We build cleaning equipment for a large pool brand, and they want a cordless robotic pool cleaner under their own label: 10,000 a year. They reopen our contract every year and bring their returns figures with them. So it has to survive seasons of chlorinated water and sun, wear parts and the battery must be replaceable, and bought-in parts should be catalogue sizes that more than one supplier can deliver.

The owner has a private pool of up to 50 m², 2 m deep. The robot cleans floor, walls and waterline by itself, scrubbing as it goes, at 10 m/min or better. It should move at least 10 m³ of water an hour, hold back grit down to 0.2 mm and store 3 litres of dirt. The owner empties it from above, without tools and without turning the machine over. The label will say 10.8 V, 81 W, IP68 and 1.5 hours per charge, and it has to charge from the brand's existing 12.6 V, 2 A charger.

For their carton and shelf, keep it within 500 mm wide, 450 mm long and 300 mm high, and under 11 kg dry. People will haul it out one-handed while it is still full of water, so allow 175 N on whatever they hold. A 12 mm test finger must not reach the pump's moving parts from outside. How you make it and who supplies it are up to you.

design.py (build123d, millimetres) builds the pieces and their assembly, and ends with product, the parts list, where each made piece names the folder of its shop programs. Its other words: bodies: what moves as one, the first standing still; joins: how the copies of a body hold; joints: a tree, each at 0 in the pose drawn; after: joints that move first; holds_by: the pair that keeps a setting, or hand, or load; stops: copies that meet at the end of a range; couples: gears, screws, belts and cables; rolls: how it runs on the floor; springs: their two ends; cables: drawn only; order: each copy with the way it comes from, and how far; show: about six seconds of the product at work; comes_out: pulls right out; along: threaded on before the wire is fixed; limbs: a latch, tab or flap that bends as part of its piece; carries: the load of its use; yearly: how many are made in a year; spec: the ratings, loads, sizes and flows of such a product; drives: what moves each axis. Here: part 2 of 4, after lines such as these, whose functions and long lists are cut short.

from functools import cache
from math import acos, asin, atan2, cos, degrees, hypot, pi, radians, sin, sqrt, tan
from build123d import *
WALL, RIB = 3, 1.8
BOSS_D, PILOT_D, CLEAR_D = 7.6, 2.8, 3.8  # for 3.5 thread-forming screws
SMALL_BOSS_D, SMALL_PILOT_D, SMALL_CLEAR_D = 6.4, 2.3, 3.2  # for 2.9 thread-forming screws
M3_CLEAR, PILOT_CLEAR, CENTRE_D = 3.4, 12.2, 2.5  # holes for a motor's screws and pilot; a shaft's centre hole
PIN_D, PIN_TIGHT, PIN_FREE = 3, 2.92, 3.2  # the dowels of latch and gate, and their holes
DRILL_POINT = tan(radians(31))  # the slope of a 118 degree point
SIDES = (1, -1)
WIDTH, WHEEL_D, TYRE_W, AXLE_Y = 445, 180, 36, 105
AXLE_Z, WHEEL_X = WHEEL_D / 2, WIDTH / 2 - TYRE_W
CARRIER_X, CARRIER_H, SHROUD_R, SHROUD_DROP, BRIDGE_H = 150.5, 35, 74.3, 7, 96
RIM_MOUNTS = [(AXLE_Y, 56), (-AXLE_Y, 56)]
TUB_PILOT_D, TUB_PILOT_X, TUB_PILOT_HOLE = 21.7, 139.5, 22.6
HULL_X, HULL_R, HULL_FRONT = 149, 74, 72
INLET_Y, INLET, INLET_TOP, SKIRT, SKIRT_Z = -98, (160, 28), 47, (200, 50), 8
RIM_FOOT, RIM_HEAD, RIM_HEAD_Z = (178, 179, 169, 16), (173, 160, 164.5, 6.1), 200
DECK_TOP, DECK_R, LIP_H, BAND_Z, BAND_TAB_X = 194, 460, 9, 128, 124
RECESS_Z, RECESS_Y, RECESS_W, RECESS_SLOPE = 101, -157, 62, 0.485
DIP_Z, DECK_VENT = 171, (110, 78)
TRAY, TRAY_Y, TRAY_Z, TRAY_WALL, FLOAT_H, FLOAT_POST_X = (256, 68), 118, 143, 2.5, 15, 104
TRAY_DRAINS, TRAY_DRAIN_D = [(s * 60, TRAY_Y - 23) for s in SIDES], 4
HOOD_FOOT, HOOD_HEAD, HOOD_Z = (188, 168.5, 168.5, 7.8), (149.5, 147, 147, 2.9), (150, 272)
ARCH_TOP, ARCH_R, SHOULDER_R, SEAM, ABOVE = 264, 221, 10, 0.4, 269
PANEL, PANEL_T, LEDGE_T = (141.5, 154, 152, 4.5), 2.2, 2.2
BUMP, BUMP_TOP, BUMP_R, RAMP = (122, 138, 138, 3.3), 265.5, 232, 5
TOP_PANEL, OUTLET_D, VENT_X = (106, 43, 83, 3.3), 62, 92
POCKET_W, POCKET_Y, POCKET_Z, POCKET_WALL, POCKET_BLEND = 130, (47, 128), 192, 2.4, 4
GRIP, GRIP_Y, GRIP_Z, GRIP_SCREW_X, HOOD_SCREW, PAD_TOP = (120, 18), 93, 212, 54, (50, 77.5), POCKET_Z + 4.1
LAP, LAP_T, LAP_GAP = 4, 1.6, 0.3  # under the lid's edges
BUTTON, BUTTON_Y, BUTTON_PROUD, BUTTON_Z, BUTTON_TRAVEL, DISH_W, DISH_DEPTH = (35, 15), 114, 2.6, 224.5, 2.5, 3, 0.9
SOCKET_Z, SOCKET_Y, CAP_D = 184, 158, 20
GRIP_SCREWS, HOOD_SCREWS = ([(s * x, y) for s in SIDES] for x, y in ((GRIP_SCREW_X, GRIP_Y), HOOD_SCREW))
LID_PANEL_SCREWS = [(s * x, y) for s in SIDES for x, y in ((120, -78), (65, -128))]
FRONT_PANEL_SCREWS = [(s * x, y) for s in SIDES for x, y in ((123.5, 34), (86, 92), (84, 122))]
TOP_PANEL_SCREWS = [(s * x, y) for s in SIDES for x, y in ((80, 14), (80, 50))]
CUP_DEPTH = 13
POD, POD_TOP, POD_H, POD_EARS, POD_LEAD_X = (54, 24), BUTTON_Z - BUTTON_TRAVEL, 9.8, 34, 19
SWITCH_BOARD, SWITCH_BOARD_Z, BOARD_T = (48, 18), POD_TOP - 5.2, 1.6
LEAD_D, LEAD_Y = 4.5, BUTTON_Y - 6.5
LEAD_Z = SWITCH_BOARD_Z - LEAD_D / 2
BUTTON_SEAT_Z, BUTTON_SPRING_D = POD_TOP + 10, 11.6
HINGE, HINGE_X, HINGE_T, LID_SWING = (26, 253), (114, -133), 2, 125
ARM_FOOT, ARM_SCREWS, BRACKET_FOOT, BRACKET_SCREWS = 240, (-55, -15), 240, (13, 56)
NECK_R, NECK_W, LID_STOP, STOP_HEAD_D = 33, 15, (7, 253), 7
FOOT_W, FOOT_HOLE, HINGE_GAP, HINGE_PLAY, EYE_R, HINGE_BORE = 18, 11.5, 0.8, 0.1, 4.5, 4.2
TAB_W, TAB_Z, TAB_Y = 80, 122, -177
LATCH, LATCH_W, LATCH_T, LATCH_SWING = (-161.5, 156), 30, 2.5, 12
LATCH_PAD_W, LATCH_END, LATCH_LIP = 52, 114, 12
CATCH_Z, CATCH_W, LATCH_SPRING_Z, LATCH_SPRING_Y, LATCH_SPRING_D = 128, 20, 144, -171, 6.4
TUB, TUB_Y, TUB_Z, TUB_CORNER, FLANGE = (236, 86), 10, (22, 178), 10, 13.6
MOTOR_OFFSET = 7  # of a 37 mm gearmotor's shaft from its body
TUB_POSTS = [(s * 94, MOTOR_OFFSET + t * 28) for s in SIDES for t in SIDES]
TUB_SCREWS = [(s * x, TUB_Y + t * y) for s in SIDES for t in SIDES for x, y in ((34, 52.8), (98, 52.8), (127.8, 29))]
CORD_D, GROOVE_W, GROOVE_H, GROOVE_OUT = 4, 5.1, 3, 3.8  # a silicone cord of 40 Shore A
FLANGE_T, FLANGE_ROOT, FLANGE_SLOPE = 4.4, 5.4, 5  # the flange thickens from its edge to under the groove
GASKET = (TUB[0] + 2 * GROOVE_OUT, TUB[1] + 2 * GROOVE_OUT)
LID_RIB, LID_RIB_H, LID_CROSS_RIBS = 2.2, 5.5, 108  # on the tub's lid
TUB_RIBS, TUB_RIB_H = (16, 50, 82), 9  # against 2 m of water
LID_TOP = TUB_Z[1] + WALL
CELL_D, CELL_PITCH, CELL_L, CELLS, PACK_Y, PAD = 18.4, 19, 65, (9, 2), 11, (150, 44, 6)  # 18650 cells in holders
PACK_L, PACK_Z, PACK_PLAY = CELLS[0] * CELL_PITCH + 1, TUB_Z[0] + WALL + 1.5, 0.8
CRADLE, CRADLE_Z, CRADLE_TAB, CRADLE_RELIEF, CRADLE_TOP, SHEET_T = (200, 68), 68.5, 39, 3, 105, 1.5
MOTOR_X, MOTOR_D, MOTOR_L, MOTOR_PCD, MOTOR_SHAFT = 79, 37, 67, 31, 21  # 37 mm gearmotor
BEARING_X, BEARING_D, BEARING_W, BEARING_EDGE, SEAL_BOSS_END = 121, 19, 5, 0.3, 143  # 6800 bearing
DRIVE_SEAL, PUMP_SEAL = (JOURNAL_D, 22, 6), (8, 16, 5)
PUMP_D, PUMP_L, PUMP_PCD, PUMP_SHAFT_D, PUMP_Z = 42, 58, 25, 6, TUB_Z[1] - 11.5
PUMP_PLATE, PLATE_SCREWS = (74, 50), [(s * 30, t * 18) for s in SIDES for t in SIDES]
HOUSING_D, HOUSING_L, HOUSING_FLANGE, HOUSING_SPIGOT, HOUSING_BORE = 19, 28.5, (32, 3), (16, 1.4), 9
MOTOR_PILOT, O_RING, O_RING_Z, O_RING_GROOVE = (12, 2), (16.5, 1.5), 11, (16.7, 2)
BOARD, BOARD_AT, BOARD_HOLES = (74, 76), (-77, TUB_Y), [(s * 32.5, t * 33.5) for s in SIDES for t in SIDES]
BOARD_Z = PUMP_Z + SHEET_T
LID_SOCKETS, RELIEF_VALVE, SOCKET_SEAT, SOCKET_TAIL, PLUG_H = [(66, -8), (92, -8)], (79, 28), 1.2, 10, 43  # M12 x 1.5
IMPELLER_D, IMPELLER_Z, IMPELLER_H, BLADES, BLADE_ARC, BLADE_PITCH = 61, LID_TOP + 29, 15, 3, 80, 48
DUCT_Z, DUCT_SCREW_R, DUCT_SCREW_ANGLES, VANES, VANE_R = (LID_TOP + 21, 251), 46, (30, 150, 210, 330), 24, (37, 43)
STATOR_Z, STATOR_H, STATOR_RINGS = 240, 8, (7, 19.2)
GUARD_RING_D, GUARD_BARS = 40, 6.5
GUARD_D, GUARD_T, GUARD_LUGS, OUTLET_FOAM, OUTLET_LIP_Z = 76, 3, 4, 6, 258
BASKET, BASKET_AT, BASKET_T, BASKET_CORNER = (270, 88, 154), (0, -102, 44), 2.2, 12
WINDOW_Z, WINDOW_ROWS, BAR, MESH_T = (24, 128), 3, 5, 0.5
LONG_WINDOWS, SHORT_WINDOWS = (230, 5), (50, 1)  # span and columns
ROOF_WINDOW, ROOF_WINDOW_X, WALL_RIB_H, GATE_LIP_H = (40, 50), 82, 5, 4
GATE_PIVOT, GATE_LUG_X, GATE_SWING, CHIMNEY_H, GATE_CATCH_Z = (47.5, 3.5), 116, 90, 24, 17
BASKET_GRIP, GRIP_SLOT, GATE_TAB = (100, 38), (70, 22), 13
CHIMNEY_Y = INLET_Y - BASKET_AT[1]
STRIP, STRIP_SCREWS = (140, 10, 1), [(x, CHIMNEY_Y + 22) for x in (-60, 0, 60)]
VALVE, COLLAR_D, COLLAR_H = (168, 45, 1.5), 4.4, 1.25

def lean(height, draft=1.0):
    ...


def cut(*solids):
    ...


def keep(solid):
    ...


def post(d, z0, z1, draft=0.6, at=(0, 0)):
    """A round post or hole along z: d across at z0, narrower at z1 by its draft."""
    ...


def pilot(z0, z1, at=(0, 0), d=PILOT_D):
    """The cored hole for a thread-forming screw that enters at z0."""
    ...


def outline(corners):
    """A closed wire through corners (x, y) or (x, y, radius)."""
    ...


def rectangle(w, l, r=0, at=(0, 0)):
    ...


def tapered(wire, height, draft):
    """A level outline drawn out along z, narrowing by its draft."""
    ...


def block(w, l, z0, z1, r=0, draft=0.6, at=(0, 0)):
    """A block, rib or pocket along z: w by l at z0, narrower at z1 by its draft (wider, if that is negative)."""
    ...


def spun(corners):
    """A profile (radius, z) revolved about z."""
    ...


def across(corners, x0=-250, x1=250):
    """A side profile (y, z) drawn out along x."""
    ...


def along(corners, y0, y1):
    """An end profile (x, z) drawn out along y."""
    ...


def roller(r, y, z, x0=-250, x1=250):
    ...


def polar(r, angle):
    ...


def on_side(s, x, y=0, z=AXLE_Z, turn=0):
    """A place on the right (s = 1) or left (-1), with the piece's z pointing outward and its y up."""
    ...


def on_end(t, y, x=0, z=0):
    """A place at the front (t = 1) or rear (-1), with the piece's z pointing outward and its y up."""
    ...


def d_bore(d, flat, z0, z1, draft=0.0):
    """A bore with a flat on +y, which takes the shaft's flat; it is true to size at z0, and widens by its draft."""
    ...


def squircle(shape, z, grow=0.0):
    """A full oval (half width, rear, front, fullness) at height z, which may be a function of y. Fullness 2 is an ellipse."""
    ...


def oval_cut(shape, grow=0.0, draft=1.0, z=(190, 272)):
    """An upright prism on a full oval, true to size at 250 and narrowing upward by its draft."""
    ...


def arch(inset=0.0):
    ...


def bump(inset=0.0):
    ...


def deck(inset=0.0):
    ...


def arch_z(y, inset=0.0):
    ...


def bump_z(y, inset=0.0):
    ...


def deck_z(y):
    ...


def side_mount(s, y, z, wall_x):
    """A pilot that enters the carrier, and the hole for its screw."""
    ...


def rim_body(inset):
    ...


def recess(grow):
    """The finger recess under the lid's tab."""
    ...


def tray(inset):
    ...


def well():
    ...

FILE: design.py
def fence():
    """It continues the recess's walls up to the lid, so that the pump draws little water past the basket there."""
    foot, half = deck_z(RECESS_Y) - 6, RECESS_W / 2 + (deck_z(RECESS_Y) - RECESS_Z) * RECESS_SLOPE
    walls = block(2 * half + 6, 40, foot, 215, 1, 0.55, (0, RECESS_Y - 15.9)) - block(2 * half + 0.8, 40, foot, 215, 0, -0.55, (0, RECESS_Y - 18.7))
    return (walls & hood_body(WALL + 0.6, PANEL_T + LEDGE_T + 0.6)) - deck(1)


def rim_dips():
    return [(s * (HULL_X + 6), y) for s in SIDES for y, _ in RIM_MOUNTS]


def rim_openings():
    """The skirt is open over the brush, and under a lip at each side for the carrier."""
    arches = []
    for s in SIDES:
        x0, x1 = sorted((s * (HULL_X + 1.2), s * 200))
        arch_ = across([(-200, 80), (200, 80), (200, 134), (150, 134), (130, 200), (-130, 200), (-150, 134), (-200, 134)], x0, x1) & deck(LIP_H)
        arches.append(arch_.fuse(*[roller(SHROUD_R + 0.5, t * AXLE_Y, AXLE_Z, x0, x1) for t in SIDES]))
    tabs = [block(w, 40, BAND_Z, BAND_Z - h, 0, 3, (s * BAND_TAB_X + aside, RIM_FOOT[2])) for s in SIDES for w, h, aside in ((16, 5, 0), (3, 4, -12.5), (3, 4, 12.5))]
    return [block(400, 200, AXLE_Z - 1, BAND_Z, 0, 0.55, (0, HULL_FRONT + 100)).cut(*tabs), *arches]


def make_rim():
    """Upper hull: arched deck and skirt, the walls of the wet bay, the float tray with two drains, the finger recess and its catch."""
    outer = rim_body(0) & deck()
    walls = block(2 * HULL_X, 420, AXLE_Z, RIM_HEAD_Z, 0, -0.55)
    bay = block(2 * (HULL_X - 2), 200, AXLE_Z, RIM_HEAD_Z, 0, 0.55, (0, HULL_FRONT + 100))
    with BuildPart() as rim:
        add(outer)
        room = (rim_body(WALL) & deck(WALL)) - recess(WALL)
        cut(room - (walls - well() - bay) - tray(0))
        cut((rim_body(WALL + 3.5) & well() & block(400, 400, 150, RIM_HEAD_Z, 0, 0)) - recess(WALL), recess(0), tray(TRAY_WALL))
        cut(*rim_openings(), roller(TUB_PILOT_HOLE / 2, 0, AXLE_Z), *[post(TRAY_DRAIN_D, TRAY_Z, TRAY_Z + TRAY_WALL, 0, at) for at in TRAY_DRAINS])
        # pilots for the carriers; the deck dips over each, so that a slide can form it
        mounts = [side_mount(s, y, AXLE_Z + v, HULL_X - 1) for s in SIDES for y, v in RIM_MOUNTS]
        add([boss for boss, _ in mounts] + [block(12, 10, DIP_Z, DECK_TOP, 0, -1, at) & deck(1) for at in rim_dips()])
        cut(*[hole for _, hole in mounts], *[block(7, 6, DIP_Z + 2, DECK_TOP, 0, -1, at) for at in rim_dips()])
        # bosses for the hood's screws, the latch's catch, and vents for the air over the brush
        tip, root = LATCH[0] - 1.1, RECESS_Y + 1.5
        catch = on_end(-1, root, 0, CATCH_Z + 1.4) * block(CATCH_W, 2.6, 0, root - tip)
        ramps = [across([(tip, CATCH_Z + 2), (root, CATCH_Z + 2), (root, CATCH_Z + 10), (tip, CATCH_Z + 2.6)], x - 1, x + 1) for x in (-7, 7)]
        seat, foot = POCKET_Z - POCKET_WALL, POCKET_Z - 19
        add([post(BOSS_D + 0.6, seat, foot, 0.6, at) for at in HOOD_SCREWS] + [catch, *ramps, fence()])
        add([block(RIB, 14, seat, foot + 2, 0, 0.6, at) & deck(1) for at in HOOD_SCREWS])
        cut(*[pilot(seat, foot + 2.5, at) for at in HOOD_SCREWS], *[post(4, 175, DECK_TOP, 0, (s * DECK_VENT[0], DECK_VENT[1])) for s in SIDES])
    return rim.part


def make_float():
    """Closed-cell block, a little wider than the tray, with a hole over each drain. It trims the cleaner to 2 N in water, between the axles.
    Jet (3.7 N) and skirt (3 N) press it on a wall, where a friction of 0.5 gives 3.3 N of grip."""
    with BuildPart() as float_:
        add(block(TRAY[0] - 4.4, TRAY[1] - 4.4, 0, FLOAT_H, 5.8, -1))
        cut(*[post(TRAY_DRAIN_D + 2, 0, FLOAT_H, 1, (x, y - TRAY_Y)) for x, y in TRAY_DRAINS])
    return float_.part


# ---------------------------------------------------------------- hood and panels
@cache
def hood_body(inset, top_inset):
    with BuildPart() as body:
        add(Solid.make_loft([squircle(shape, z, -1.05 * inset) for shape, z in zip((HOOD_FOOT, HOOD_HEAD), HOOD_Z)], True))
        keep(arch(top_inset))
        fillet(body.faces().filter_by(GeomType.CYLINDER)[0].edges(), SHOULDER_R - inset)
    return body.part


def hood_room():
    return hood_body(WALL, PANEL_T + LEDGE_T)


def hood_flesh():
    """Reaches half way into the hood's wall: bosses and ribs end on it."""
    return hood_body(WALL / 2, PANEL_T + LEDGE_T / 2)


@cache
def hood_shell():
    with BuildPart() as shell:
        add(hood_body(0, 0))
        cut(hood_room())
        cut(deck())
        cut(oval_cut(PANEL, 0.35, -1) - arch(PANEL_T + 0.15))
    return shell.part


def half(t):
    """All that lies ahead of (t = 1) or behind (-1) the seam across the hood."""
    shift = lambda z: t * (SEAM / 2 + (z - DECK_TOP) * tan(radians(0.55)))
    return across([(shift(100), 100), (t * 250, 100), (t * 250, 280), (shift(280), 280)])


def hinge_relief():
    """What the front hood's edge sweeps as the lid turns."""
    return roller(hypot(HINGE[0] - SEAM, BUMP_TOP - HINGE[1]) - 0.1, *HINGE)


def cup_z(y):
    return arch_z(y) - CUP_DEPTH


def cups(spots):
    """Sunk seats for a panel's bosses: what is added, and what is taken away."""
    return ([post(13.4, cup_z(y) - 2.4, ABOVE, -1, (x, y)) & arch(PANEL_T + 0.5) for x, y in spots],
            [post(8.4, cup_z(y), ABOVE, -1, (x, y)) for x, y in spots] + [post(CLEAR_D, cup_z(y) - 3, cup_z(y) + 1, 0, (x, y)) for x, y in spots])


def hanging_bosses(spots, flesh, room):
    """Bosses that hang from a skin down to (x, y, z): the posts, and their pilot holes."""
    return ([post(BOSS_D - 0.3, z, ABOVE, -0.6, (x, y)) & flesh for x, y, z in spots], [pilot(z - 1, ABOVE, (x, y)) & room for x, y, z in spots])


def arm_screws():
    return [(x + FOOT_HOLE, y, ARM_FOOT) for x in HINGE_X for y in ARM_SCREWS]


def bracket_screws():
    return [(x - HINGE_GAP - FOOT_HOLE, y, BRACKET_FOOT) for x in HINGE_X for y in BRACKET_SCREWS]


def hinge_ribs(screws):
    """They spread the load of the hinges' bosses when the lid lies on its stop."""
    (x, y0, foot), y1 = screws[0], screws[1][1]
    along_foot = block(RIB, y1 - y0, foot + 0.5, ABOVE, 0, -0.6, (x, (y0 + y1) / 2))
    return [rib & hood_flesh() for rib in [along_foot] + [block(15, RIB, foot + 0.5, ABOVE, 0, -0.6, (x, y)) for y in (y0, y1)]]


def lap():
    """A strip inside the front hood's edge, which reaches under the lid and shuts the seam against the pump's suction."""
    top = PANEL_T + LEDGE_T
    strip = hood_body(WALL + LAP_GAP, top + LAP_GAP) & across(rectangle(2 * LAP, 100, 0, (0, 230)))
    root = hood_flesh() & half(1) & across(rectangle(2 * LAP, 100, 0, (0, 230)))
    return (strip + root).cut(hood_body(WALL + LAP_GAP + LAP_T, top + LAP_GAP + LAP_T), deck(-LAP_GAP), block(2 * (TOP_PANEL[0] + 2), 20, 240, ABOVE, 0, 0))


def cross_post(at, foot):
    return [block(*arm, foot, ABOVE, 0, -0.55, at) & hood_flesh() for arm in ((10, 1.4), (1.4, 10))]


def lid_window():
    return block(208, 210, 190, ABOVE, 25, -1, (0, -5))


def front_window():
    return block(140, 270, 190, ABOVE, 15, -1)


TAB_FACE = [(-164, 166.5), (TAB_Y + 3, 153), (TAB_Y, TAB_Z)]
LATCH_STOP_Y = LATCH[0] + 0.3


def tab_outline(rear):
    wide = TAB_W / 2 + (170 - TAB_Z) * 0.45
    return along([(TAB_W / 2, TAB_Z, 7), (wide, 170), (-wide, 170), (-TAB_W / 2, TAB_Z, 7)], rear, -150)


def make_lid():
    """The rear half of the blue hood, with the tab, the latch's lugs and two posts that hold the basket down."""
    flesh, room = hood_flesh(), hood_room()
    seats, sinks = cups(LID_PANEL_SCREWS)
    bosses, pilots = hanging_bosses(arm_screws(), flesh, room)
    tab = across([TAB_FACE[0], (*TAB_FACE[1], 10), TAB_FACE[2], (TAB_Y + WALL, TAB_Z), (TAB_Y + 3 + WALL, 152, 7), (-163.2, 163.2), (-163.2, 166.5)])
    lugs = across([(TAB_Y + 3.5, LATCH[1] - 4.5), (LATCH[0] + 4, LATCH[1] - 4.5), (LATCH[0] + 4.5, 193), (-159.3, 192), (-163.5, 166), (TAB_Y + 4.5, 152.5)])
    cheeks = across([(TAB_Y + 3.5, LATCH_SPRING_Z - 4), (LATCH_SPRING_Y + 2.2, LATCH_SPRING_Z - 4), (LATCH_SPRING_Y + 2.4, 157), (TAB_Y + 4.5, 152.5)])
    with BuildPart() as lid:
        add(hood_shell())
        keep(half(-1))
        cut(lid_window(), oval_cut(TOP_PANEL, LAP + 1, -1), block(2 * (BUMP[0] + 4), 4, 250, ABOVE, 0, -1))
        add(seats + bosses + hinge_ribs(arm_screws()[:2]) + hinge_ribs(arm_screws()[2:]))
        cut(*sinks, *pilots)
        add(tab & tab_outline(TAB_Y - 1))
        for s in SIDES:
            add(lugs & block(3.4, 60, 194, 150, 0, 0.55, (s * (LATCH_W / 2 + 1.7), -165)))
            add(cheeks & block(RIB - 0.3, 30, LATCH_SPRING_Z - 5, 158, 0, -0.6, (s * (LATCH_SPRING_D / 2 + 1.2), LATCH_SPRING_Y)))
            add(cross_post((s * 116, -100), BASKET_AT[2] + BASKET[2] + 0.5))
        add(block(LATCH_SPRING_D + 2, 2.4, LATCH_SPRING_Z - 4, 153, 0, 0.01, (0, LATCH_SPRING_Y - 1.2)))
        add(block(RIB, 3, 165, 178, 0, -0.6, (0, LATCH_STOP_Y - 1.5)) & flesh)
        cut(roller(PIN_FREE / 2, *LATCH, -22, 22))
    return lid.part


def socket_bore():
    """Sunk seat and M12 hole of the charging socket."""
    return on_end(1, SOCKET_Y, 0, SOCKET_Z) * spun([(0, -6), (6.1, -6), (6.2, 0), (CAP_D / 2 + 0.3, 0), (CAP_D / 2 + 0.7, 12), (0, 12)])


def make_front_hood():
    """The fixed half of the blue hood: it carries the handle, the hinges and the charging socket, and two posts hold the float down."""
    flesh, room = hood_flesh(), hood_room()
    seats, sinks = cups(FRONT_PANEL_SCREWS + TOP_PANEL_SCREWS)
    bosses, pilots = hanging_bosses(bracket_screws(), flesh, room)
    with BuildPart() as hood:
        add(hood_shell())
        keep(half(1))
        cut(front_window())
        add(seats + bosses + hinge_ribs(bracket_screws()[:2]) + hinge_ribs(bracket_screws()[2:]))
        add(lap())
        for s in SIDES:
            add(cross_post((s * FLOAT_POST_X, TRAY_Y - 8), TRAY_Z + TRAY_WALL + FLOAT_H))
        add(block(CAP_D + 4, 12, SOCKET_Z - CAP_D / 2 - 2, 205, 0, -0.6, (0, SOCKET_Y - WALL + 6.27)) & flesh)
        cut(*sinks, *pilots, socket_bore())
    return hood.part


@cache
def panel_body(inset):
    """The grey surface with its raised middle, as a solid."""
    ramp = Solid.make_loft([squircle(BUMP, 180, 2 - 0.7 * inset), squircle(BUMP, lambda y: arch_z(y, inset + 0.4), 0.5 - 0.7 * inset),
                            squircle(BUMP, lambda y: bump_z(y, inset - 0.4), -RAMP - 0.7 * inset), squircle(BUMP, 275, -RAMP - 3)], True)
    return arch(inset) + (ramp & bump(inset))


@cache
def panel_skin():
    with BuildPart() as skin:
        add(oval_cut(PANEL, 0, -1))
        keep(panel_body(0))
        cut(panel_body(PANEL_T))
    return skin.part


def make_lid_panel():
    bosses, pilots = hanging_bosses([(x, y, cup_z(y)) for x, y in LID_PANEL_SCREWS], panel_body(PANEL_T / 2), panel_body(PANEL_T))
    with BuildPart() as panel:
        add(panel_skin())
        keep(half(-1))
        cut(oval_cut(TOP_PANEL, 0.7), hinge_relief())
        add(bosses)
        cut(*pilots)
    return panel.part


def button_oval(grow, z0, z1, draft=0.6):
    return block(BUTTON[0] + 2 * grow, BUTTON[1] + 2 * grow, z0, z1, BUTTON[1] / 2 + grow - 0.5, draft, (0, BUTTON_Y))


def pod_screws():
    return [(s * POD_EARS, BUTTON_Y, POD_TOP) for s in SIDES]


def button_dish(more=0.0):
    """The shallow dish round the button."""
    slope = asin(BUTTON_Y / BUMP_R)
    w, l = BUTTON[0] + 2 * DISH_W + 4 * more, BUTTON[1] / cos(slope) + 2 * DISH_W + 4 * more
    ovals = [Pos(0, 0, z) * outline(rectangle(w - 2 * less, l - 2 * less, l / 2 - less - 0.5)) for z, less in ((0.3, -1), (-DISH_DEPTH - more, DISH_W))]
    return Location((0, BUTTON_Y, bump_z(BUTTON_Y)), (-degrees(slope), 0, 0)) * Solid.make_loft(ovals, True)


def lead_slot(w, foot, draft):
    """Where the button's lead leaves the pocket."""
    return block(8, w, foot, ABOVE, 0, draft, (POCKET_W / 2 + 0.5, LEAD_Y))


def make_front_panel():
    """It roofs the handle's pocket; a collar guides the button, and a tongue shuts the lead's slot."""
    flesh, room = panel_body(PANEL_T / 2), panel_body(PANEL_T)
    bosses, pilots = hanging_bosses([(x, y, cup_z(y)) for x, y in FRONT_PANEL_SCREWS] + pod_screws(), flesh, room)
    with BuildPart() as panel:
        add(panel_skin())
        keep(half(1))
        cut(oval_cut(TOP_PANEL, 0.4, 1))
        add(bosses + [button_oval(2.3, BUTTON_Z + 2, 250, -0.6) & bump(1)])
        add(block(1.4, LEAD_D - 0.2, LEAD_Z + LEAD_D / 2, ABOVE, 0, -0.6, (POCKET_W / 2 + 0.5, LEAD_Y)) & bump(1))
        cut(*pilots, button_oval(0.35, BUTTON_Z + 2, 250), button_dish())
    return panel.part


def grip_body(inset):
    l, r, widen, floor = GRIP[0] - 2 * inset, GRIP[1] / 2 - 0.6 - inset, lean(ABOVE - GRIP_Z), GRIP_Z + inset
    section = [(GRIP_Y + r + widen, ABOVE), (GRIP_Y - r - widen, ABOVE), (GRIP_Y - r, floor, r - 0.3), (GRIP_Y + r, floor, r - 0.3)]
    return across(section) & block(l, 2 * GRIP[1], GRIP_Z - 1, ABOVE + 1, 0, -1, (0, GRIP_Y))


def make_grip():
    """Round-bottomed trough under the front panel's edge, on two legs that are screwed to the pocket's floor. Fingers have 20 under it, or 16 over the pads at its ends, and 25 beyond it."""
    with BuildPart() as grip:
        add(grip_body(0))
        with Locations(*GRIP_SCREWS):
            add([post(BOSS_D, PAD_TOP, GRIP_Z + 2, -0.6), block(PANEL_T, GRIP[1] - 2.2, PAD_TOP, GRIP_Z + GRIP[1] / 2, 0, -0.6)])
            cut(pilot(PAD_TOP, GRIP_Z - 1))
        cut(grip_body(PANEL_T))
        keep(bump(PANEL_T + 0.15))
        with Locations(*[(s * (GRIP_SCREW_X - 9), GRIP_Y) for s in SIDES]):
            cut(post(3, GRIP_Z - 1, GRIP_Z + 4, 0))  # drains
    return grip.part


def pocket(grow):
    return block(POCKET_W - 4 + 2 * grow, POCKET_Y[1] - POCKET_Y[0] - 4 + 2 * grow, POCKET_Z - grow, ABOVE, 10 + grow, -2.5, (0, sum(POCKET_Y) / 2))


def pocket_blend():
    """What the round on the pocket's edge takes away."""
    with BuildPart() as plain:
        add(bump() & block(180, 160, 200, ABOVE, 0, 0, (0, 80)))
        slab = plain.part
        cut(pocket(0))
        fillet(plain.faces().filter_by(GeomType.CYLINDER).sort_by(SortBy.AREA)[-1].inner_wires()[0].edges(), POCKET_BLEND)
    return (slab - plain.part) & block(180, 80, 200, ABOVE, 0, 0, (0, TOP_PANEL[2] - 40))


def make_top_panel():
    """Outlet with a lip for the foam ring, two air vents, a lap under the lid's panel, and the handle's pocket, whose two screws hold the whole hood on the rim."""
    bosses, pilots = hanging_bosses([(x, y, cup_z(y)) for x, y in TOP_PANEL_SCREWS], bump(1), bump(2.5))
    under = PANEL_T + LAP_GAP
    with BuildPart() as panel:
        add(oval_cut(TOP_PANEL))
        keep(bump())
        cut(bump(2.8))
        add(((oval_cut(TOP_PANEL, LAP, -1) - oval_cut(TOP_PANEL, -2)) & half(-1) & bump(under)) - bump(under + LAP_T))
        add(bosses + [pocket(POCKET_WALL) & panel_body(PANEL_T + 0.15), post(OUTLET_D + 5, OUTLET_LIP_Z, ABOVE, -1) & bump(1)])
        cut(*pilots, pocket(0), post(OUTLET_D, 250, ABOVE, -1), lead_slot(LEAD_D + 0.2, LEAD_Z - LEAD_D / 2, -0.6))
        cut(pocket_blend())
        add([block(24, 33, POCKET_Z - 1, PAD_TOP, 5, 10, (s * (POCKET_W / 2 - 12.5), (GRIP_Y + HOOD_SCREW[1]) / 2 + 1.5)) for s in SIDES])
        with Locations(*GRIP_SCREWS, *HOOD_SCREWS, (0, POCKET_Y[0] + 8)):
            cut(post(CLEAR_D, POCKET_Z - POCKET_WALL, PAD_TOP, 0))
        with Locations(*[(s * VENT_X, 0) for s in SIDES]):
            cut(post(3.5, 255, ABOVE, -1))
    return panel.part


def make_button():
    """Oval lens and button; the Hall sensor below reads the magnet in its stem, which is sealed in with glue."""
    with BuildPart() as button:
        add(button_oval(0, BUTTON_Z, 250))
        keep(bump(-BUTTON_PROUD))
        fillet(button.faces().sort_by(Axis.Z)[-1].edges(), 2.2)
        add(button_oval(1.8, BUTTON_Z, BUTTON_Z + 2))
        cut(button_oval(-1.4, BUTTON_Z, 250) & bump(2.2 - BUTTON_PROUD))
        ceiling = bump(1 - BUTTON_PROUD)
        add(post(8.6, BUTTON_Z + 1, 250, -0.6, (0, BUTTON_Y)) & ceiling)
        add(block(16, RIB, BUTTON_SEAT_Z, 250, 0, -0.6, (0, BUTTON_Y)) & ceiling)
        cut(post(6.1, BUTTON_Z, BUTTON_Z + 4, 0, (0, BUTTON_Y)), post(4.8, BUTTON_Z, 250, 0.6, (0, BUTTON_Y)) & bump(2.2 - BUTTON_PROUD))
    return button.part


def lead_way():
    """The lead lies under the board, and leaves by a notch in the pod's end."""
    return block(12, LEAD_D + 0.2, -POD_H, SWITCH_BOARD_Z - POD_TOP, 0, 1, (POD_LEAD_X + 4, LEAD_Y - BUTTON_Y))


def make_switch_pod():
    """Clear cup that holds the switch board and is filled with resin; z = 0 is its top."""
    board_top = SWITCH_BOARD_Z + BOARD_T - POD_TOP
    with BuildPart() as pod:
        add(block(*POD, 0, -POD_H, 4, 1))
        add(block(2 * POD_EARS + 11, 11, 0, -2.5, 5, 1))
        add(spun([(BUTTON_SPRING_D / 2 + 0.2, 0), (BUTTON_SPRING_D / 2 + 1.2, 0), (BUTTON_SPRING_D / 2 + 1.15, 1.5), (BUTTON_SPRING_D / 2 + 0.25, 1.5)]) & block(30, 8, 0, 2))
        cut(block(SWITCH_BOARD[0] + 0.7, SWITCH_BOARD[1] + 0.7, -POD_H, board_top, 2, 1), block(SWITCH_BOARD[0] - 1.4, SWITCH_BOARD[1] + 0.2, board_top, -2, 2, 1))
        with GridLocations(2 * POD_EARS, 0, 2, 1):
            cut(post(CLEAR_D, -2.5, 0, 0))
        cut(lead_way())
    return pod.part


def make_potting():
    with BuildPart() as resin:
        add(block(SWITCH_BOARD[0] + 0.7, SWITCH_BOARD[1] + 0.7, -POD_H, SWITCH_BOARD_Z - POD_TOP, 2, 1))
        cut(lead_way())
    return resin.part


def make_socket_cap():
    """Rubber cap with a grip bar; it is stretched over the socket's nose, and hides its ring nut."""
    with BuildPart() as cap:
        with BuildSketch(Plane.XZ):
            Polygon((5.6, 2), (CAP_D / 2, 2), (CAP_D / 2, 7.2), (CAP_D / 2 - 1, 8.2), (8, 8.2), (7, 7.6), (0, 7.6), (0, 6), (5.6, 6), align=None)
        revolve(axis=Axis.Z)
        add(block(10, 5, 7, 12, 2, 4))
    return cap.part


# ---------------------------------------------------------------- hinges and latch
def arm_profile():
    """The gooseneck (y, z), which passes under the front hood's edge; its spoke stops on the head of a screw in the bracket."""
    (y, z), top = HINGE, ARM_FOOT - 2 * HINGE_T
    stop = (LID_STOP[0] - y, LID_STOP[1] - z)
    spoke = degrees(atan2(stop[1], stop[0]) + asin((EYE_R + STOP_HEAD_D / 2) / hypot(*stop))) + LID_SWING
    (dy, dz), (ny, nz) = polar(1, spoke), polar(1, spoke + 90)
    on_spoke = lambda out, aside, r: (y + out * dy + aside * ny, z + out * dz + aside * nz, r)
    rear, front, inner, outer = ARM_SCREWS[0] - 6.5, ARM_SCREWS[1] + 6.5, z - NECK_R, z - NECK_R - NECK_W
    return [(front, top), (front, inner, 14), (y + 12, inner, 20), on_spoke(NECK_R, -EYE_R, 3), on_spoke(-EYE_R, -EYE_R, EYE_R - 0.1), on_spoke(-EYE_R, EYE_R, EYE_R - 0.1),
            on_spoke(5, EYE_R, 8), on_spoke(20, NECK_W - EYE_R, 10), on_spoke(NECK_R + NECK_W, NECK_W - EYE_R, 12), (y + 19, outer, 25), (front - 8, outer, 30), (rear, top - 7, 3), (rear, top)]


def bracket_profile():
    (y, z), low = HINGE, BRACKET_FOOT + HINGE_T
    rear, front = LID_STOP[0] - 6, BRACKET_SCREWS[1] + 6.5
    return [(rear, low), (rear, z + EYE_R, 4), (y + 4, z + EYE_R, 5), (front, low + 6, 2), (front, low)]


def hinge_leaf(profile, bores, foot_z, screws, out, up):
    """A plate on x = 0 with a foot bent toward out (1 or -1) at foot_z, the face that its screws hold; up: the plate rises from the foot."""
    t, (y0, y1) = HINGE_T, sorted((profile[0][0], profile[-1][0]))
    start, way = profile[0][1], -1 if up else 1
    with BuildPart() as leaf:
        add(across(profile, *sorted((0, out * t))))
        add(along([(0, start), (0, start + way * 2 * t, 2 * t), (out * FOOT_W, start + way * 2 * t), (out * FOOT_W, start + way * t), (out * t, start + way * t, t), (out * t, start)], y0, y1)
            & tapered(Pos(0, 0, foot_z - 6) * outline([(0, y0), (out * FOOT_W, y0, 2), (out * FOOT_W, y1, 2), (0, y1)]), 12, 0))
        cut(*[roller(HINGE_BORE / 2, *at, -5, 5) for at in bores], *[post(CLEAR_D, foot_z - 5, foot_z + 5, 0, (out * FOOT_HOLE, y)) for y in screws])
    return leaf.part


def make_hinge_arm():
    return hinge_leaf(arm_profile(), [HINGE], ARM_FOOT, ARM_SCREWS, 1, False)


def make_hinge_bracket():
    return hinge_leaf(bracket_profile(), [HINGE, LID_STOP], BRACKET_FOOT, BRACKET_SCREWS, -1, True)


LATCH_FACE = LATCH[0] - 0.5

def make_latch():
    """Lever behind the tab: its window hooks under the catch, and a finger that lifts its lip swings it clear."""
    (y, z), w = LATCH, LATCH_W / 2 - 0.3
    with BuildPart() as latch:
        add(along([(w, z), (w, TAB_Z + 2), (LATCH_PAD_W / 2, TAB_Z - 2, 2), (LATCH_PAD_W / 2, LATCH_END, 2), (-LATCH_PAD_W / 2, LATCH_END, 2), (-LATCH_PAD_W / 2, TAB_Z - 2, 2),
                   (-w, TAB_Z + 2), (-w, z)], LATCH_FACE, LATCH_FACE + LATCH_T))
        add(roller(3.8, y, z, -w, w))
        add(across([(LATCH_STOP_Y + 0.05, z), (LATCH_FACE + LATCH_T + 0.6, z), (LATCH_FACE + LATCH_T + 0.6, 167), (LATCH_STOP_Y + 0.05, 167)], -6, 6))
        add(on_end(-1, LATCH_FACE, 0, LATCH_SPRING_Z) * post(4.6, 0, 4.5, 2))
        add(on_end(-1, LATCH_FACE, 0, LATCH_END + 1.4) * block(LATCH_PAD_W - 4, 2.6, 0, LATCH_LIP, 0, 1))
        add([on_end(-1, LATCH_FACE, s * 13, TAB_Z + 3) * block(2.4, 4, 0, 5.0, 0, 1) for s in SIDES])
        cut(along(rectangle(CATCH_W + 1.6, 12, 1, (0, CATCH_Z + 5.5)), y - 5, y + 5), roller(PIN_TIGHT / 2, y, z, -w, w))
    return latch.part


# ---------------------------------------------------------------- sealed unit
def tub_ring(out, z0, z1, draft=0.0):
    """The tub's mouth, grown by out."""
    return block(TUB[0] + 2 * out, TUB[1] + 2 * out, z0, z1, TUB_CORNER + out, draft, (0, TUB_Y))


SEAL_X = BEARING_X + BEARING_W + (DRIVE_SEAL[1] - BEARING_D) / 2 * DRILL_POINT
DUCT_SCREWS = [polar(DUCT_SCREW_R, angle) for angle in DUCT_SCREW_ANGLES]


def seal_bore(s):
    """Reamed seats for the bearing, and for two seals and the carrier's pilot; each has a cone for its shoulder."""
    r, seal, depth = BEARING_D / 2, DRIVE_SEAL[1] / 2, SEAL_BOSS_END - BEARING_X
    return on_side(s, BEARING_X) * spun([(0, -6), (7.6, -6), (7.7, (7.7 - r + BEARING_EDGE) * DRILL_POINT), (r, BEARING_EDGE * DRILL_POINT), (r, BEARING_W), (seal, SEAL_X - BEARING_X),
                                         (seal, depth - 0.5), (seal + 0.5, depth), (0, depth)])


def make_tub():
    """Dry tub: gasket groove, ribs outside, ribs that hold the battery off the floor, posts for the cradle, and a boss at each end for one bearing and two seals."""
    bottom, top = TUB_Z
    with BuildPart() as tub:
        add(tub_ring(WALL, top, bottom, 1))
        add(tub_ring(FLANGE, top, top - FLANGE_T, 2))
        add(tub_ring(FLANGE - lean(FLANGE_T, 2), top - FLANGE_T, top - FLANGE_ROOT, 90 - FLANGE_SLOPE))
        add([block(4.2, 2 * TUB[1], top - 2, bottom, 0, 0.52, (s * x, TUB_Y)) & tub_ring(WALL + TUB_RIB_H, top, bottom, 1) for x in TUB_RIBS for s in SIDES])
        for s in SIDES:
            add(on_side(s, SEAL_BOSS_END) * post(DRIVE_SEAL[1] + 5.4, 0, TUB[0] / 2 - SEAL_BOSS_END, -0.6))
        with Locations(*TUB_SCREWS):
            add(post(BOSS_D - 0.6, top - 4, top - 15))
            cut(pilot(top, top - 7.5), pilot(top - 15, top - 7.5))
        cut(tub_ring(0, top, bottom + WALL, 1))
        cut(tub_ring(GROOVE_OUT + GROOVE_W / 2, top, top - GROOVE_H, 2) - tub_ring(GROOVE_OUT - GROOVE_W / 2, top, top - GROOVE_H, -2))
        for t in SIDES:
            add([block(RIB, 9, bottom + 1, bottom + 30, 0, 0.6, (x, PACK_Y + t * (CELL_L / 2 + 6.7))) & tub_ring(1.5, top, bottom, 1) for x in (-50, 50)])
            holder = PACK_Y + t * (CELL_L / 2 - 1)
            add([block(18, RIB, bottom + 1, bottom + 30, 0, 0.6, (s * (PACK_L / 2 + PACK_PLAY + 9), holder)) for s in SIDES] + [block(PACK_L + 4, RIB, bottom + 1, PACK_Z, 0, 0.6, (0, holder))])
        with Locations(*TUB_POSTS):
            add(post(BOSS_D + 0.8, bottom + 1, CRADLE_Z))
            cut(pilot(bottom, bottom + 22), pilot(CRADLE_Z, CRADLE_Z - 22))
        cut(*[seal_bore(s) for s in SIDES])
    return tub.part


def make_gasket():
    with BuildPart() as gasket:
        path = outline(rectangle(*GASKET, TUB_CORNER + GROOVE_OUT))
        with BuildSketch(Plane(path @ 0, z_dir=path % 0)):
            Circle(CORD_D / 2)
        sweep(path=path)
    return gasket.part


def board_screws():
    return [(BOARD_AT[0] + x, BOARD_AT[1] + y) for x, y in BOARD_HOLES]


def make_tub_lid():
    """It carries the pump motor and the main board below, and the duct, two sockets and the relief valve above.
    Ribs over the gasket hold it down between the screws; water runs off at their open corners.
    Vanes 7.5 apart stand up to the duct's mouth, and keep fingers and stones from the impeller."""
    under, bore, rib_z = TUB_Z[1], HOUSING_D / 2 + 0.05, (LID_TOP - 1, LID_TOP + LID_RIB_H)
    with BuildPart() as lid:
        add(tub_ring(FLANGE, under, LID_TOP, 2))
        add(tub_ring(-0.4, under, under - 4, 3) - tub_ring(-2.2, under, under - 4, -2))
        with Locations((0, TUB_Y)):
            with GridLocations(0, GASKET[1], 1, 2):
                add(block(TUB[0] - 2 * TUB_CORNER, LID_RIB, *rib_z))
            with GridLocations(GASKET[0], 0, 2, 1):
                add(block(LID_RIB, TUB[1] - 2 * TUB_CORNER, *rib_z))
            with GridLocations(LID_CROSS_RIBS, 0, 2, 1):
                add(block(LID_RIB, GASKET[1], *rib_z))
        with PolarLocations(sum(VANE_R) / 2, VANES):
            add(block(VANE_R[1] - VANE_R[0], 2.2, LID_TOP - 1, DUCT_Z[0]))
        add(post(HOUSING_D + 5.4, under + 1, under - WALL, 1))
        cut(spun([(0, under - WALL), (bore + 0.6, under - WALL), (bore, under - 1.6), (bore, LID_TOP), (0, LID_TOP)]))
        with Locations(*DUCT_SCREWS):
            add(post(BOSS_D + 0.4, LID_TOP - 1, DUCT_Z[0]))
            cut(pilot(DUCT_Z[0], DUCT_Z[0] - 11.5), post(4.4, under, DUCT_Z[0] - 14))
        with Locations(*PLATE_SCREWS):
            add(post(BOSS_D, under + 1, BOARD_Z))
            cut(pilot(BOARD_Z, under))
        with Locations(*board_screws()):
            add(post(SMALL_BOSS_D, under + 1, BOARD_Z))
            cut(pilot(BOARD_Z, under, d=SMALL_PILOT_D))
        with Locations(*TUB_SCREWS):
            cut(post(CLEAR_D, under, LID_TOP, 0))
        with Locations(*LID_SOCKETS, RELIEF_VALVE):
            cut(post(12.2, under, LID_TOP, 0))
    return lid.part


def make_cradle():
    """Sheet that holds the battery down; a tab is bent up at each end, which holds a gearmotor by its face."""
    (l, w), t, x, y = CRADLE, SHEET_T, MOTOR_X, MOTOR_OFFSET
    tabs = along([(x, CRADLE_TOP), (x, CRADLE_Z + t, t), (-x, CRADLE_Z + t, t), (-x, CRADLE_TOP), (-x - t, CRADLE_TOP), (-x - t, CRADLE_Z, 2 * t), (x + t, CRADLE_Z, 2 * t), (x + t, CRADLE_TOP)], -w, w)
    with BuildPart() as cradle:
        add(block(l, w, CRADLE_Z, CRADLE_Z + t, 3, 0, (0, y)))
        cut(*[block(l - 2 * (x - 2 * t), CRADLE_TAB + 2 * CRADLE_RELIEF, CRADLE_Z, CRADLE_Z + t, 0, 0, (s * l / 2, y)) for s in SIDES])
        add(tabs & across([(y + CRADLE_TAB / 2, 0), (y + CRADLE_TAB / 2, CRADLE_TOP, 4), (y - CRADLE_TAB / 2, CRADLE_TOP, 4), (y - CRADLE_TAB / 2, 0)]))
        cut(roller(PILOT_CLEAR / 2, 0, AXLE_Z), *[roller(M3_CLEAR / 2, u, AXLE_Z + v) for u, v in motor_screws()])
        with Locations(*TUB_POSTS):
            cut(post(CLEAR_D, CRADLE_Z, CRADLE_Z + t, 0))
    return cradle.part


def motor_holes():
    """A gearmotor's six holes, about its shaft."""
    return [(MOTOR_OFFSET + u, v) for u, v in (polar(MOTOR_PCD / 2, 30 + 60 * k) for k in range(6))]


def motor_screws():
    return [hole for k, hole in enumerate(motor_holes()) if k % 3 != 1]


def pump_holes():
    return [polar(PUMP_PCD / 2, 90 * k) for k in range(4)]


def make_pump_plate():
    with BuildPart() as plate:
        with BuildSketch():
            RectangleRounded(*PUMP_PLATE, 6)
            Circle(HOUSING_SPIGOT[0] / 2 + 0.1, mode=Mode.SUBTRACT)
            with Locations(*pump_holes()):
                Circle(M3_CLEAR / 2, mode=Mode.SUBTRACT)
            with Locations(*PLATE_SCREWS):
                Circle(CLEAR_D / 2, mode=Mode.SUBTRACT)
        extrude(amount=SHEET_T)
    return plate.part


HOUSING_SEAT, HOUSING_RECESS = HOUSING_L - 2 * PUMP_SEAL[2] - 1, MOTOR_PILOT[1] - SHEET_T + 0.2


def make_seal_housing():
    """It holds the pump's two seals, and leads the motor's heat through the lid into the water; z = 0 is on the pump plate."""
    r, (flange, thick), (spigot, deep), (floor, wide) = HOUSING_D / 2, HOUSING_FLANGE, HOUSING_SPIGOT, O_RING_GROOVE
    recess, bore, seat = MOTOR_PILOT[0] / 2 + 0.05, HOUSING_BORE / 2, PUMP_SEAL[1] / 2
    with BuildPart() as housing:
        with BuildSketch(Plane.XZ):
            Polygon((recess, -deep), (spigot / 2, -deep), (spigot / 2, 0), (flange / 2, 0), (flange / 2, thick), (r, thick), (r, HOUSING_L - 0.5), (r - 0.5, HOUSING_L),
                    (seat + 0.3, HOUSING_L), (seat, HOUSING_L - 0.8), (seat, HOUSING_SEAT), (bore, HOUSING_SEAT), (bore, HOUSING_RECESS), (recess, HOUSING_RECESS), align=None)
            with Locations((floor / 2 + 1, O_RING_Z)):
                Rectangle(2, wide, mode=Mode.SUBTRACT)
        revolve(axis=Axis.Z)
        with Locations(*pump_holes()):
            cut(post(M3_CLEAR, 0, thick, 0))
    return housing.part


def make_battery_pad():
    with BuildPart() as pad:
        with BuildSketch():
            RectangleRounded(*PAD[:2], 4)
        extrude(amount=PAD[2])
    return pad.part


def blade_sections(r0, r1, below, above, beyond=0):
    """Radial sections of one helical blade, from its trailing to its leading edge."""
    sections = []
    for k in range(7):
        angle = BLADE_ARC * (k / 6 - 0.5) * (1 + beyond)
        z = IMPELLER_H / 2 - BLADE_PITCH * angle / 360
        sections.append(Rot(0, 0, angle) * (Plane.XZ * outline([(r0, below(z, 0)), (r1, below(z, 1)), (r1, above(z, 1)), (r0, above(z, 0))])))
    return sections


def make_impeller():
    """Three blades of 48 pitch: at 2800 rpm they sweep 22 m3/h, and deliver about 12. The nut clamps its hub between two washers, on the shaft's shoulder."""
    blade = Solid.make_loft(blade_sections(6, IMPELLER_D / 2, lambda z, tip: z - 1.6 + 0.8 * tip, lambda z, tip: z + 1.6 - 0.8 * tip))
    with BuildPart() as impeller:
        add([post(14, IMPELLER_H / 2, z) for z in (0, IMPELLER_H)])
        with PolarLocations(0, BLADES):
            add(blade)
        cut(*[d_bore(PUMP_SHAFT_D + 0.06, 2.53, IMPELLER_H / 2, z, 0.5) for z in (0, IMPELLER_H)])
    return impeller.part


def make_duct():
    """Bell mouth and nozzle round the impeller. Its stator takes the swirl out, and leaves no gap of 12 for a finger."""
    (bottom, top), r = DUCT_Z, OUTLET_D / 2
    ends = [STATOR_Z + s * STATOR_H / 2 for s in SIDES]
    with BuildPart() as duct:
        add(spun([(0, bottom), (r + 9.4, bottom), (r + 9.3, bottom + 1), (r + 3.1, bottom + 6, 6), (r + 2.5, top), (0, top)]))
        for x, y in DUCT_SCREWS:
            add(Rot(0, 0, degrees(atan2(y, x))) * block(20, 11, bottom, bottom + WALL, 4, 1, (hypot(x, y) - 4, 0)))
        cut(spun([(0, bottom), (r + 6, bottom), (r + 0.6, bottom + 4.5, 8), (r + 0.2, STATOR_Z), (r + 0.5, top), (0, top)]))
        add([spun([(ring - 0.9, STATOR_Z), (ring - 0.7, ends[0]), (ring + 0.7, ends[0]), (ring + 0.9, STATOR_Z), (ring + 0.7, ends[1]), (ring - 0.7, ends[1])]) for ring in STATOR_RINGS])
        with PolarLocations(0, 2, 0, 180):
            add([block(2 * r + 2.4, RIB, STATOR_Z, z, 0, 2) for z in ends])
        with Locations(*DUCT_SCREWS):
            cut(post(CLEAR_D, bottom, bottom + WALL, 0))
        with PolarLocations(0, GUARD_LUGS):
            cut(block(8, 6.4, top, top - 4.2, 0, 2, (r + 1, 0)))
    return duct.part


def make_guard():
    """Ring and cross bars in the outlet; four lugs locate it on the duct, and its flange carries the foam ring."""
    r, ring = OUTLET_D / 2, GUARD_RING_D / 2
    with BuildPart() as guard:
        add(spun([(r, 0), (GUARD_D / 2, 0), (GUARD_D / 2 - 0.1, GUARD_T), (r + 0.1, GUARD_T)]))
        add(spun([(ring - 1.1, 0), (ring + 1.1, 0), (ring + 0.9, GUARD_BARS), (ring - 0.9, GUARD_BARS)]))
        with PolarLocations(0, 2, 0, 180):
            add(block(2 * r + 2, 2.2, 0, GUARD_BARS, 0, 2) & spun([(0, 0), (r + 1, 0), (r + 1, GUARD_T), (r - 0.5, GUARD_T), (r - 1.5, GUARD_BARS), (0, GUARD_BARS)]))
        with PolarLocations(0, GUARD_LUGS):
            add(block(1.8, 6, 0, -4, 0, 2, (r + 1.4, 0)))
    return guard.part


def make_outlet_ring():
    """Foam that the top panel's lip squeezes from 6 to 4; it shuts the outlet's joint, and takes up what hull, tub and hood stray."""
    with BuildPart() as ring:
        with BuildSketch():
            Circle(GUARD_D / 2)
            Circle(OUTLET_D / 2, mode=Mode.SUBTRACT)
        extrude(amount=OUTLET_FOAM)
    return ring.part


# ---------------------------------------------------------------- basket
def basket_wall(t, long):
    """The outside of one wall, with z pointing out and y up its slope."""
    place = on_end(t, t * BASKET[1] / 2) if long else on_side(t, BASKET[0] / 2, 0, 0)
    return place * Rot(-1, 0, 0)


def basket_windows(t, long):
    span, columns = LONG_WINDOWS if long else SHORT_WINDOWS
    w, h = (span + BAR) / columns, (WINDOW_Z[1] - WINDOW_Z[0] + BAR) / WINDOW_ROWS
    return [basket_wall(t, long) * block(w - BAR, h - BAR, 1, -BASKET_T - 0.5, 0, 3, ((i - (columns - 1) / 2) * w, WINDOW_Z[0] - BAR / 2 + (j + 0.5) * h))
            for i in range(columns) for j in range(WINDOW_ROWS)]


def wall_ribs(t):
    """Ribs on a long wall's bars, which the suction would bend outward."""
    span, columns = LONG_WINDOWS
    return [basket_wall(t, True) * block(RIB + 0.2, WINDOW_Z[1] - GATE_LIP_H - 2, -0.5, WALL_RIB_H, 0, 2, ((k - columns / 2) * (span + BAR) / columns, (WINDOW_Z[1] + GATE_LIP_H + 2) / 2))
            for k in range(1, columns)]


def grip_slot():
    return on_end(1, -3, 0, BASKET[2] + 5 + GRIP_SLOT[1] / 2) * block(*GRIP_SLOT, 0, 6, 8, -3)


def make_basket():
    """Frame with a grip, and two windows in its roof that let the air out; the gate is its bottom."""
    (w, l, h), t, (y, z) = BASKET, BASKET_T, GATE_PIVOT
    wide, high = BASKET_GRIP[0] / 2, BASKET_GRIP[1]
    with BuildPart() as basket:
        add(block(w, l, 0, h, BASKET_CORNER, 1))
        cut(block(w - 2 * t, l - 2 * t, 0, h - t, BASKET_CORNER - t, 1))
        cut(*[window for s in SIDES for long in (True, False) for window in basket_windows(s, long)])
        cut(*[block(*ROOF_WINDOW, h, h - t, 3, 3, (s * ROOF_WINDOW_X, 0)) for s in SIDES])
        add([rib for s in SIDES for rib in wall_ribs(s)])
        add(along([(wide + 3, h - 1), (wide - 3, h + high, 10), (3 - wide, h + high, 10), (-wide - 3, h - 1)], -3, 3) & block(120, 3.8, h - 1, h + high + 1, 0, 0.55))
        cut(grip_slot())
        for s in SIDES:
            add(across([(l / 2 - 1, 0), (y + 3.5, 0), (y + 3.4, z + 3.5, 3.4), (l / 2 - 1, z + 5)]) & block(4, 120, 0, 12, 0, 1, (s * GATE_LUG_X, 0)))
        cut(*[roller(PIN_TIGHT / 2, y, z, s * GATE_LUG_X - 3, s * GATE_LUG_X + 3) for s in SIDES])
        add(across([(1 - l / 2, GATE_CATCH_Z - 0.1), (-l / 2 - 1.9, GATE_CATCH_Z - 0.1), (-l / 2 - 1.9, GATE_CATCH_Z - 1), (1 - l / 2, GATE_CATCH_Z - 5)], -6, 6))
    return basket.part


def mesh_size(long):
    return (LONG_WINDOWS if long else SHORT_WINDOWS)[0] + 2 * BAR, WINDOW_Z[1] - WINDOW_Z[0] + 2 * BAR


ROOF_MESH = (ROOF_WINDOW[0] + 2 * BAR, ROOF_WINDOW[1] + 2 * BAR)


def mesh_panel(size):
    with BuildPart() as mesh:
        with BuildSketch():
            RectangleRounded(*size, 2)
        extrude(amount=MESH_T)
    return mesh.part


def make_roof_mesh():
    return mesh_panel(ROOF_MESH)


def make_long_mesh():
    return mesh_panel(mesh_size(True))


def make_short_mesh():
    return mesh_panel(mesh_size(False))


GATE_EAR_X = GATE_LUG_X + 4.2


def gate_window():
    return on_end(-1, -BASKET[1] / 2, 0, GATE_CATCH_Z - 2.75) * block(14, 5.5, 0, 4, 0, -2)


def make_gate():
    """The basket's hinged bottom, with the inlet chimney, a springy catch, and lips that hold the long walls in; collars in the flap's holes limit its squeeze."""
    (w, l, _), t, (y, z) = BASKET, BASKET_T, GATE_PIVOT
    under, lip, reach = -t - 0.2, 2 * t + 0.8, GATE_LUG_X - 6
    with BuildPart() as gate:
        add(block(w, l, under, -0.2, BASKET_CORNER, 0))
        add(block(w - lip, l - lip, -1, 3, BASKET_CORNER - 2.5, 3) - block(w - lip - 3.6, l - lip - 3.6, -1, 3, BASKET_CORNER - 4.3, -1))
        for x0, x1, s in ((-reach, reach, 1), (-reach, -14, -1), (14, reach, -1)):
            add(across([(s * u, v) for u, v in ((l / 2 - 1, under), (l / 2 + 2.3, under), (l / 2 + 2.1, GATE_LIP_H), (l / 2 + 0.9, GATE_LIP_H), (l / 2 + 0.3, GATE_LIP_H - 1.2),
                                                 (l / 2 + 0.25, -0.2), (l / 2 - 1, -0.2))]) & block(x1 - x0, 2 * l, under, GATE_LIP_H, 0, 1, ((x0 + x1) / 2, 0)))
        add(block(INLET[0] + 4.4, INLET[1] + 4.4, under, CHIMNEY_H, 7.2, 2, (0, CHIMNEY_Y)))
        cut(block(*INLET, under, CHIMNEY_H, 5, 2, (0, CHIMNEY_Y)))
        with Locations(*STRIP_SCREWS):
            add([post(SMALL_BOSS_D + 0.3, -1, CHIMNEY_H), post(COLLAR_D, CHIMNEY_H, CHIMNEY_H + COLLAR_H, 0)])
            cut(pilot(CHIMNEY_H + COLLAR_H, CHIMNEY_H - 9, d=SMALL_PILOT_D), post(3.6, under, CHIMNEY_H - 11))
        for s in SIDES:
            ear = across([(l / 2 - 2, under), (y + 5.9, under), (y + 5.8, z - 1), (y + 3.2, z + 3.2, 3), (y - 3.2, z + 3.2, 3), (y - 3.3, -0.2), (l / 2 - 2, -0.2)])
            add(ear & block(4, 140, under, 12, 0, 1, (s * GATE_EAR_X, 0)))
        cut(*[roller(PIN_FREE / 2, y, z, s * GATE_EAR_X - 3, s * GATE_EAR_X + 3) for s in SIDES])
        add([block(24, 4, under, -0.2, 0, 0, (0, -l / 2)), block(24, 1.9, under, GATE_CATCH_Z + GATE_TAB, 0, 0.55, (0, -l / 2 - 1.25))])
        cut(gate_window())
    return gate.part


VALVE_Y = STRIP_SCREWS[0][1] + STRIP[1] / 2 - VALVE[1] / 2


def make_inlet_flap():
    with BuildPart() as flap:
        with BuildSketch():
            with Locations((0, VALVE_Y)):
                RectangleRounded(*VALVE[:2], 4)
            with Locations(*STRIP_SCREWS):
                Circle(COLLAR_D / 2 + 0.1, mode=Mode.SUBTRACT)
        extrude(amount=VALVE[2])
    return flap.part


def make_clamp_strip():
    with BuildPart() as strip:
        with BuildSketch():
            RectangleRounded(*STRIP[:2], 2)
            with Locations(*[(x, 0) for x, _ in STRIP_SCREWS]):
                Circle(SMALL_CLEAR_D / 2, mode=Mode.SUBTRACT)
        extrude(amount=STRIP[2])
    return strip.part


# ---------------------------------------------------------------- boards and springs
def make_main_board():
    with BuildPart() as board:
        with BuildSketch():
            RectangleRounded(*BOARD, 3)
            with Locations(*BOARD_HOLES):
                Circle(SMALL_CLEAR_D / 2, mode=Mode.SUBTRACT)
        extrude(amount=BOARD_T)
    return board.part


def make_switch_board():
    with BuildPart() as board:
        with BuildSketch():
            RectangleRounded(*SWITCH_BOARD, 2)
        extrude(amount=BOARD_T)
    return board.part


def tube(outer, bore, length):
    with BuildPart() as ring:
        with BuildSketch():
            Circle(outer / 2)
            Circle(bore / 2, mode=Mode.SUBTRACT)
        extrude(amount=length)
    return ring.part


LATCH_WIRE, LATCH_SPRING_L, BUTTON_WIRE, BUTTON_SPRING_L = 0.6, LATCH_FACE - LATCH_SPRING_Y, 0.8, BUTTON_SEAT_Z - POD_TOP


def make_latch_spring():
    return tube(LATCH_SPRING_D, LATCH_SPRING_D - 2 * LATCH_WIRE, LATCH_SPRING_L)


def make_button_spring():
    return tube(BUTTON_SPRING_D, BUTTON_SPRING_D - 2 * BUTTON_WIRE, BUTTON_SPRING_L)


# ---------------------------------------------------------------- bought parts
def hexagon(across_flats, z0, z1):
    return Solid.extrude(Face(Pos(0, 0, z0) * outline([polar(across_flats / sqrt(3), 60 * k) for k in range(6)])), (0, 0, z1 - z0))


@cache
def tapping_screw(d, length):
    head, high = 0.95 * d, 0.83 * d
    with BuildPart() as screw:
        add(spun([(0, -length), (0.1 * d, -length), (d / 2, 0.8 * d - length), (d / 2, 0), (head, 0), (head, 0.58 * high), (0.65 * d, high), (0, high)]))
        with PolarLocations(0, 2, 0, 180):
            cut(block(d, 0.25 * d, high, 0.4 * high, 0, 0))
    return screw.part


@cache
def button_screw(d, length):
    head, high = 0.95 * d, 0.55 * d
    with BuildPart() as screw:
        add(spun([(0, -length), (0.38 * d, -length), (d / 2, 0.12 * d - length), (d / 2, 0), (head, 0), (head, 0.15 * high), (0.8 * d, 0.55 * high), (0.38 * d, high), (0, high)]))
        cut(hexagon(0.6 * d, 0.3 * high, high))
    return screw.part


def cap_screw(d, length):
    with BuildPart() as screw:
        add(spun([(0, -length), (0.38 * d, -length), (d / 2, 0.12 * d - length), (d / 2, 0), (STOP_HEAD_D / 2, 0), (STOP_HEAD_D / 2, 0.9 * d), (STOP_HEAD_D / 2 - 0.35, d), (0, d)]))
        cut(hexagon(0.75 * d, 0.45 * d, d))
    return screw.part


def set_screw(d, length):
    with BuildPart() as screw:
        add(spun([(0, -length), (0.38 * d, -length), (d / 2, 0.12 * d - length), (d / 2, 0), (0, 0)]))
        cut(hexagon(d / 2, -0.4 * d, 0))
    return screw.part


def nut(d, across_flats, high, collar=0.0):
    with BuildPart() as part:
        add(hexagon(across_flats, 0, high))
        if collar:
            add(post(across_flats - 0.5, high, high + collar, 15))
        cut(post(d, 0, high + collar, 0))
    return part.part


def dowel(d, length):
    with BuildPart() as pin:
        Cylinder(d / 2, length, align=(Align.CENTER, Align.CENTER, Align.MIN))
        chamfer(pin.edges().filter_by(GeomType.CIRCLE), d / 10)
    return pin.part


def headed_pin(d, length):
    """ISO 8746; z = 0 is under its round head."""
    with BuildPart() as pin:
        with BuildSketch(Plane.XZ):
            with BuildLine():
                Polyline((0, 0.63 * d), (0, -length), (0.4 * d, -length), (d / 2, 0.1 * d - length), (d / 2, 0), (0.87 * d, 0))
                ThreePointArc((0.87 * d, 0), (0.5 * d, 0.47 * d), (0, 0.63 * d))
            make_face()
        revolve(axis=Axis.Z)
    return pin.part


def e_clip(groove, thick):
    """DIN 6799, open toward +y."""
    with BuildPart() as clip:
        with BuildSketch():
            Circle(groove)
            Circle(groove / 2, mode=Mode.SUBTRACT)
            Polygon((0.42 * groove, 0), (0.45 * groove, groove), (-0.45 * groove, groove), (-0.42 * groove, 0), align=None, mode=Mode.SUBTRACT)
        extrude(amount=thick)
    return clip.part


def bearing_outer_ring():
    with BuildPart() as ring:
        add(tube(BEARING_D, 13.3, BEARING_W))
        chamfer(ring.edges().filter_by(GeomType.CIRCLE).group_by(SortBy.RADIUS)[-1], BEARING_EDGE)
    return ring.part


def lip_seal(shaft, bore, width):
    """Rubber-cased, 0.2 over its bore."""
    r, outer = shaft / 2, bore / 2 + 0.1
    with BuildPart() as seal:
        with BuildSketch(Plane.XZ):
            Polygon((r + 0.5, 0), (outer, 0), (outer, width), (outer - 1.2, width), (outer - 1.2, 1.4), (r + 1.5, 1.4), (r + 1.3, width - 0.6), (r + 0.4, width - 0.6), (r - 0.15, width - 1.6), align=None)
        revolve(axis=Axis.Z)
    return seal.part


def make_o_ring():
    with BuildPart() as ring:
        Torus(sum(O_RING) / 2, O_RING[1] / 2)
    return ring.part


def lid_socket():
    """Panel socket with an M12 x 1.5 tail and an M12 x 1 nose; z = 0 is on the panel."""
    with BuildPart() as socket:
        add([post(12, -SOCKET_TAIL, 13, 0), hexagon(17, SOCKET_SEAT, SOCKET_SEAT + 3)])
    return socket.part


def make_relief_valve():
    """It screws out for the air test; z = 0 is on the panel."""
    with BuildPart() as valve:
        add([post(12, -SOCKET_TAIL, SOCKET_SEAT, 0), hexagon(17, SOCKET_SEAT, SOCKET_SEAT + 3), post(16, SOCKET_SEAT + 3, SOCKET_SEAT + 8, 5)])
        cut(post(6, -SOCKET_TAIL, 0, 0))
    return valve.part


def lead_plug():
    with BuildPart() as part:
        add(spun([(6, 5), (7.5, 5), (7.5, 17), (6.5, 17), (6.5, 32), (3.5, PLUG_H), (0, PLUG_H), (0, 13), (6, 13)]))
    return part.part


def make_charge_socket():
    """Moulded on its lead, and put in from behind the panel, whose outside is at z = 0."""
    with BuildPart() as socket:
        add(spun([(0, -20), (3.5, -20), (6, -12), (6, -WALL - 2.5), (9, -WALL - 2.5), (9, -WALL), (6, -WALL), (6, 5.8), (4.5, 5.8), (4.5, -4), (0, -4)]))
        with GridLocations(4, 0, 2, 1):
            add(post(1.5, -4, 3, 0))
    return socket.part


def make_ring_nut():
    with BuildPart() as ring:
        add(tube(17, 12, 2))
        with PolarLocations(8.5, 2):
            cut(block(2, 2.5, 0, 2, 0, 0))
    return ring.part
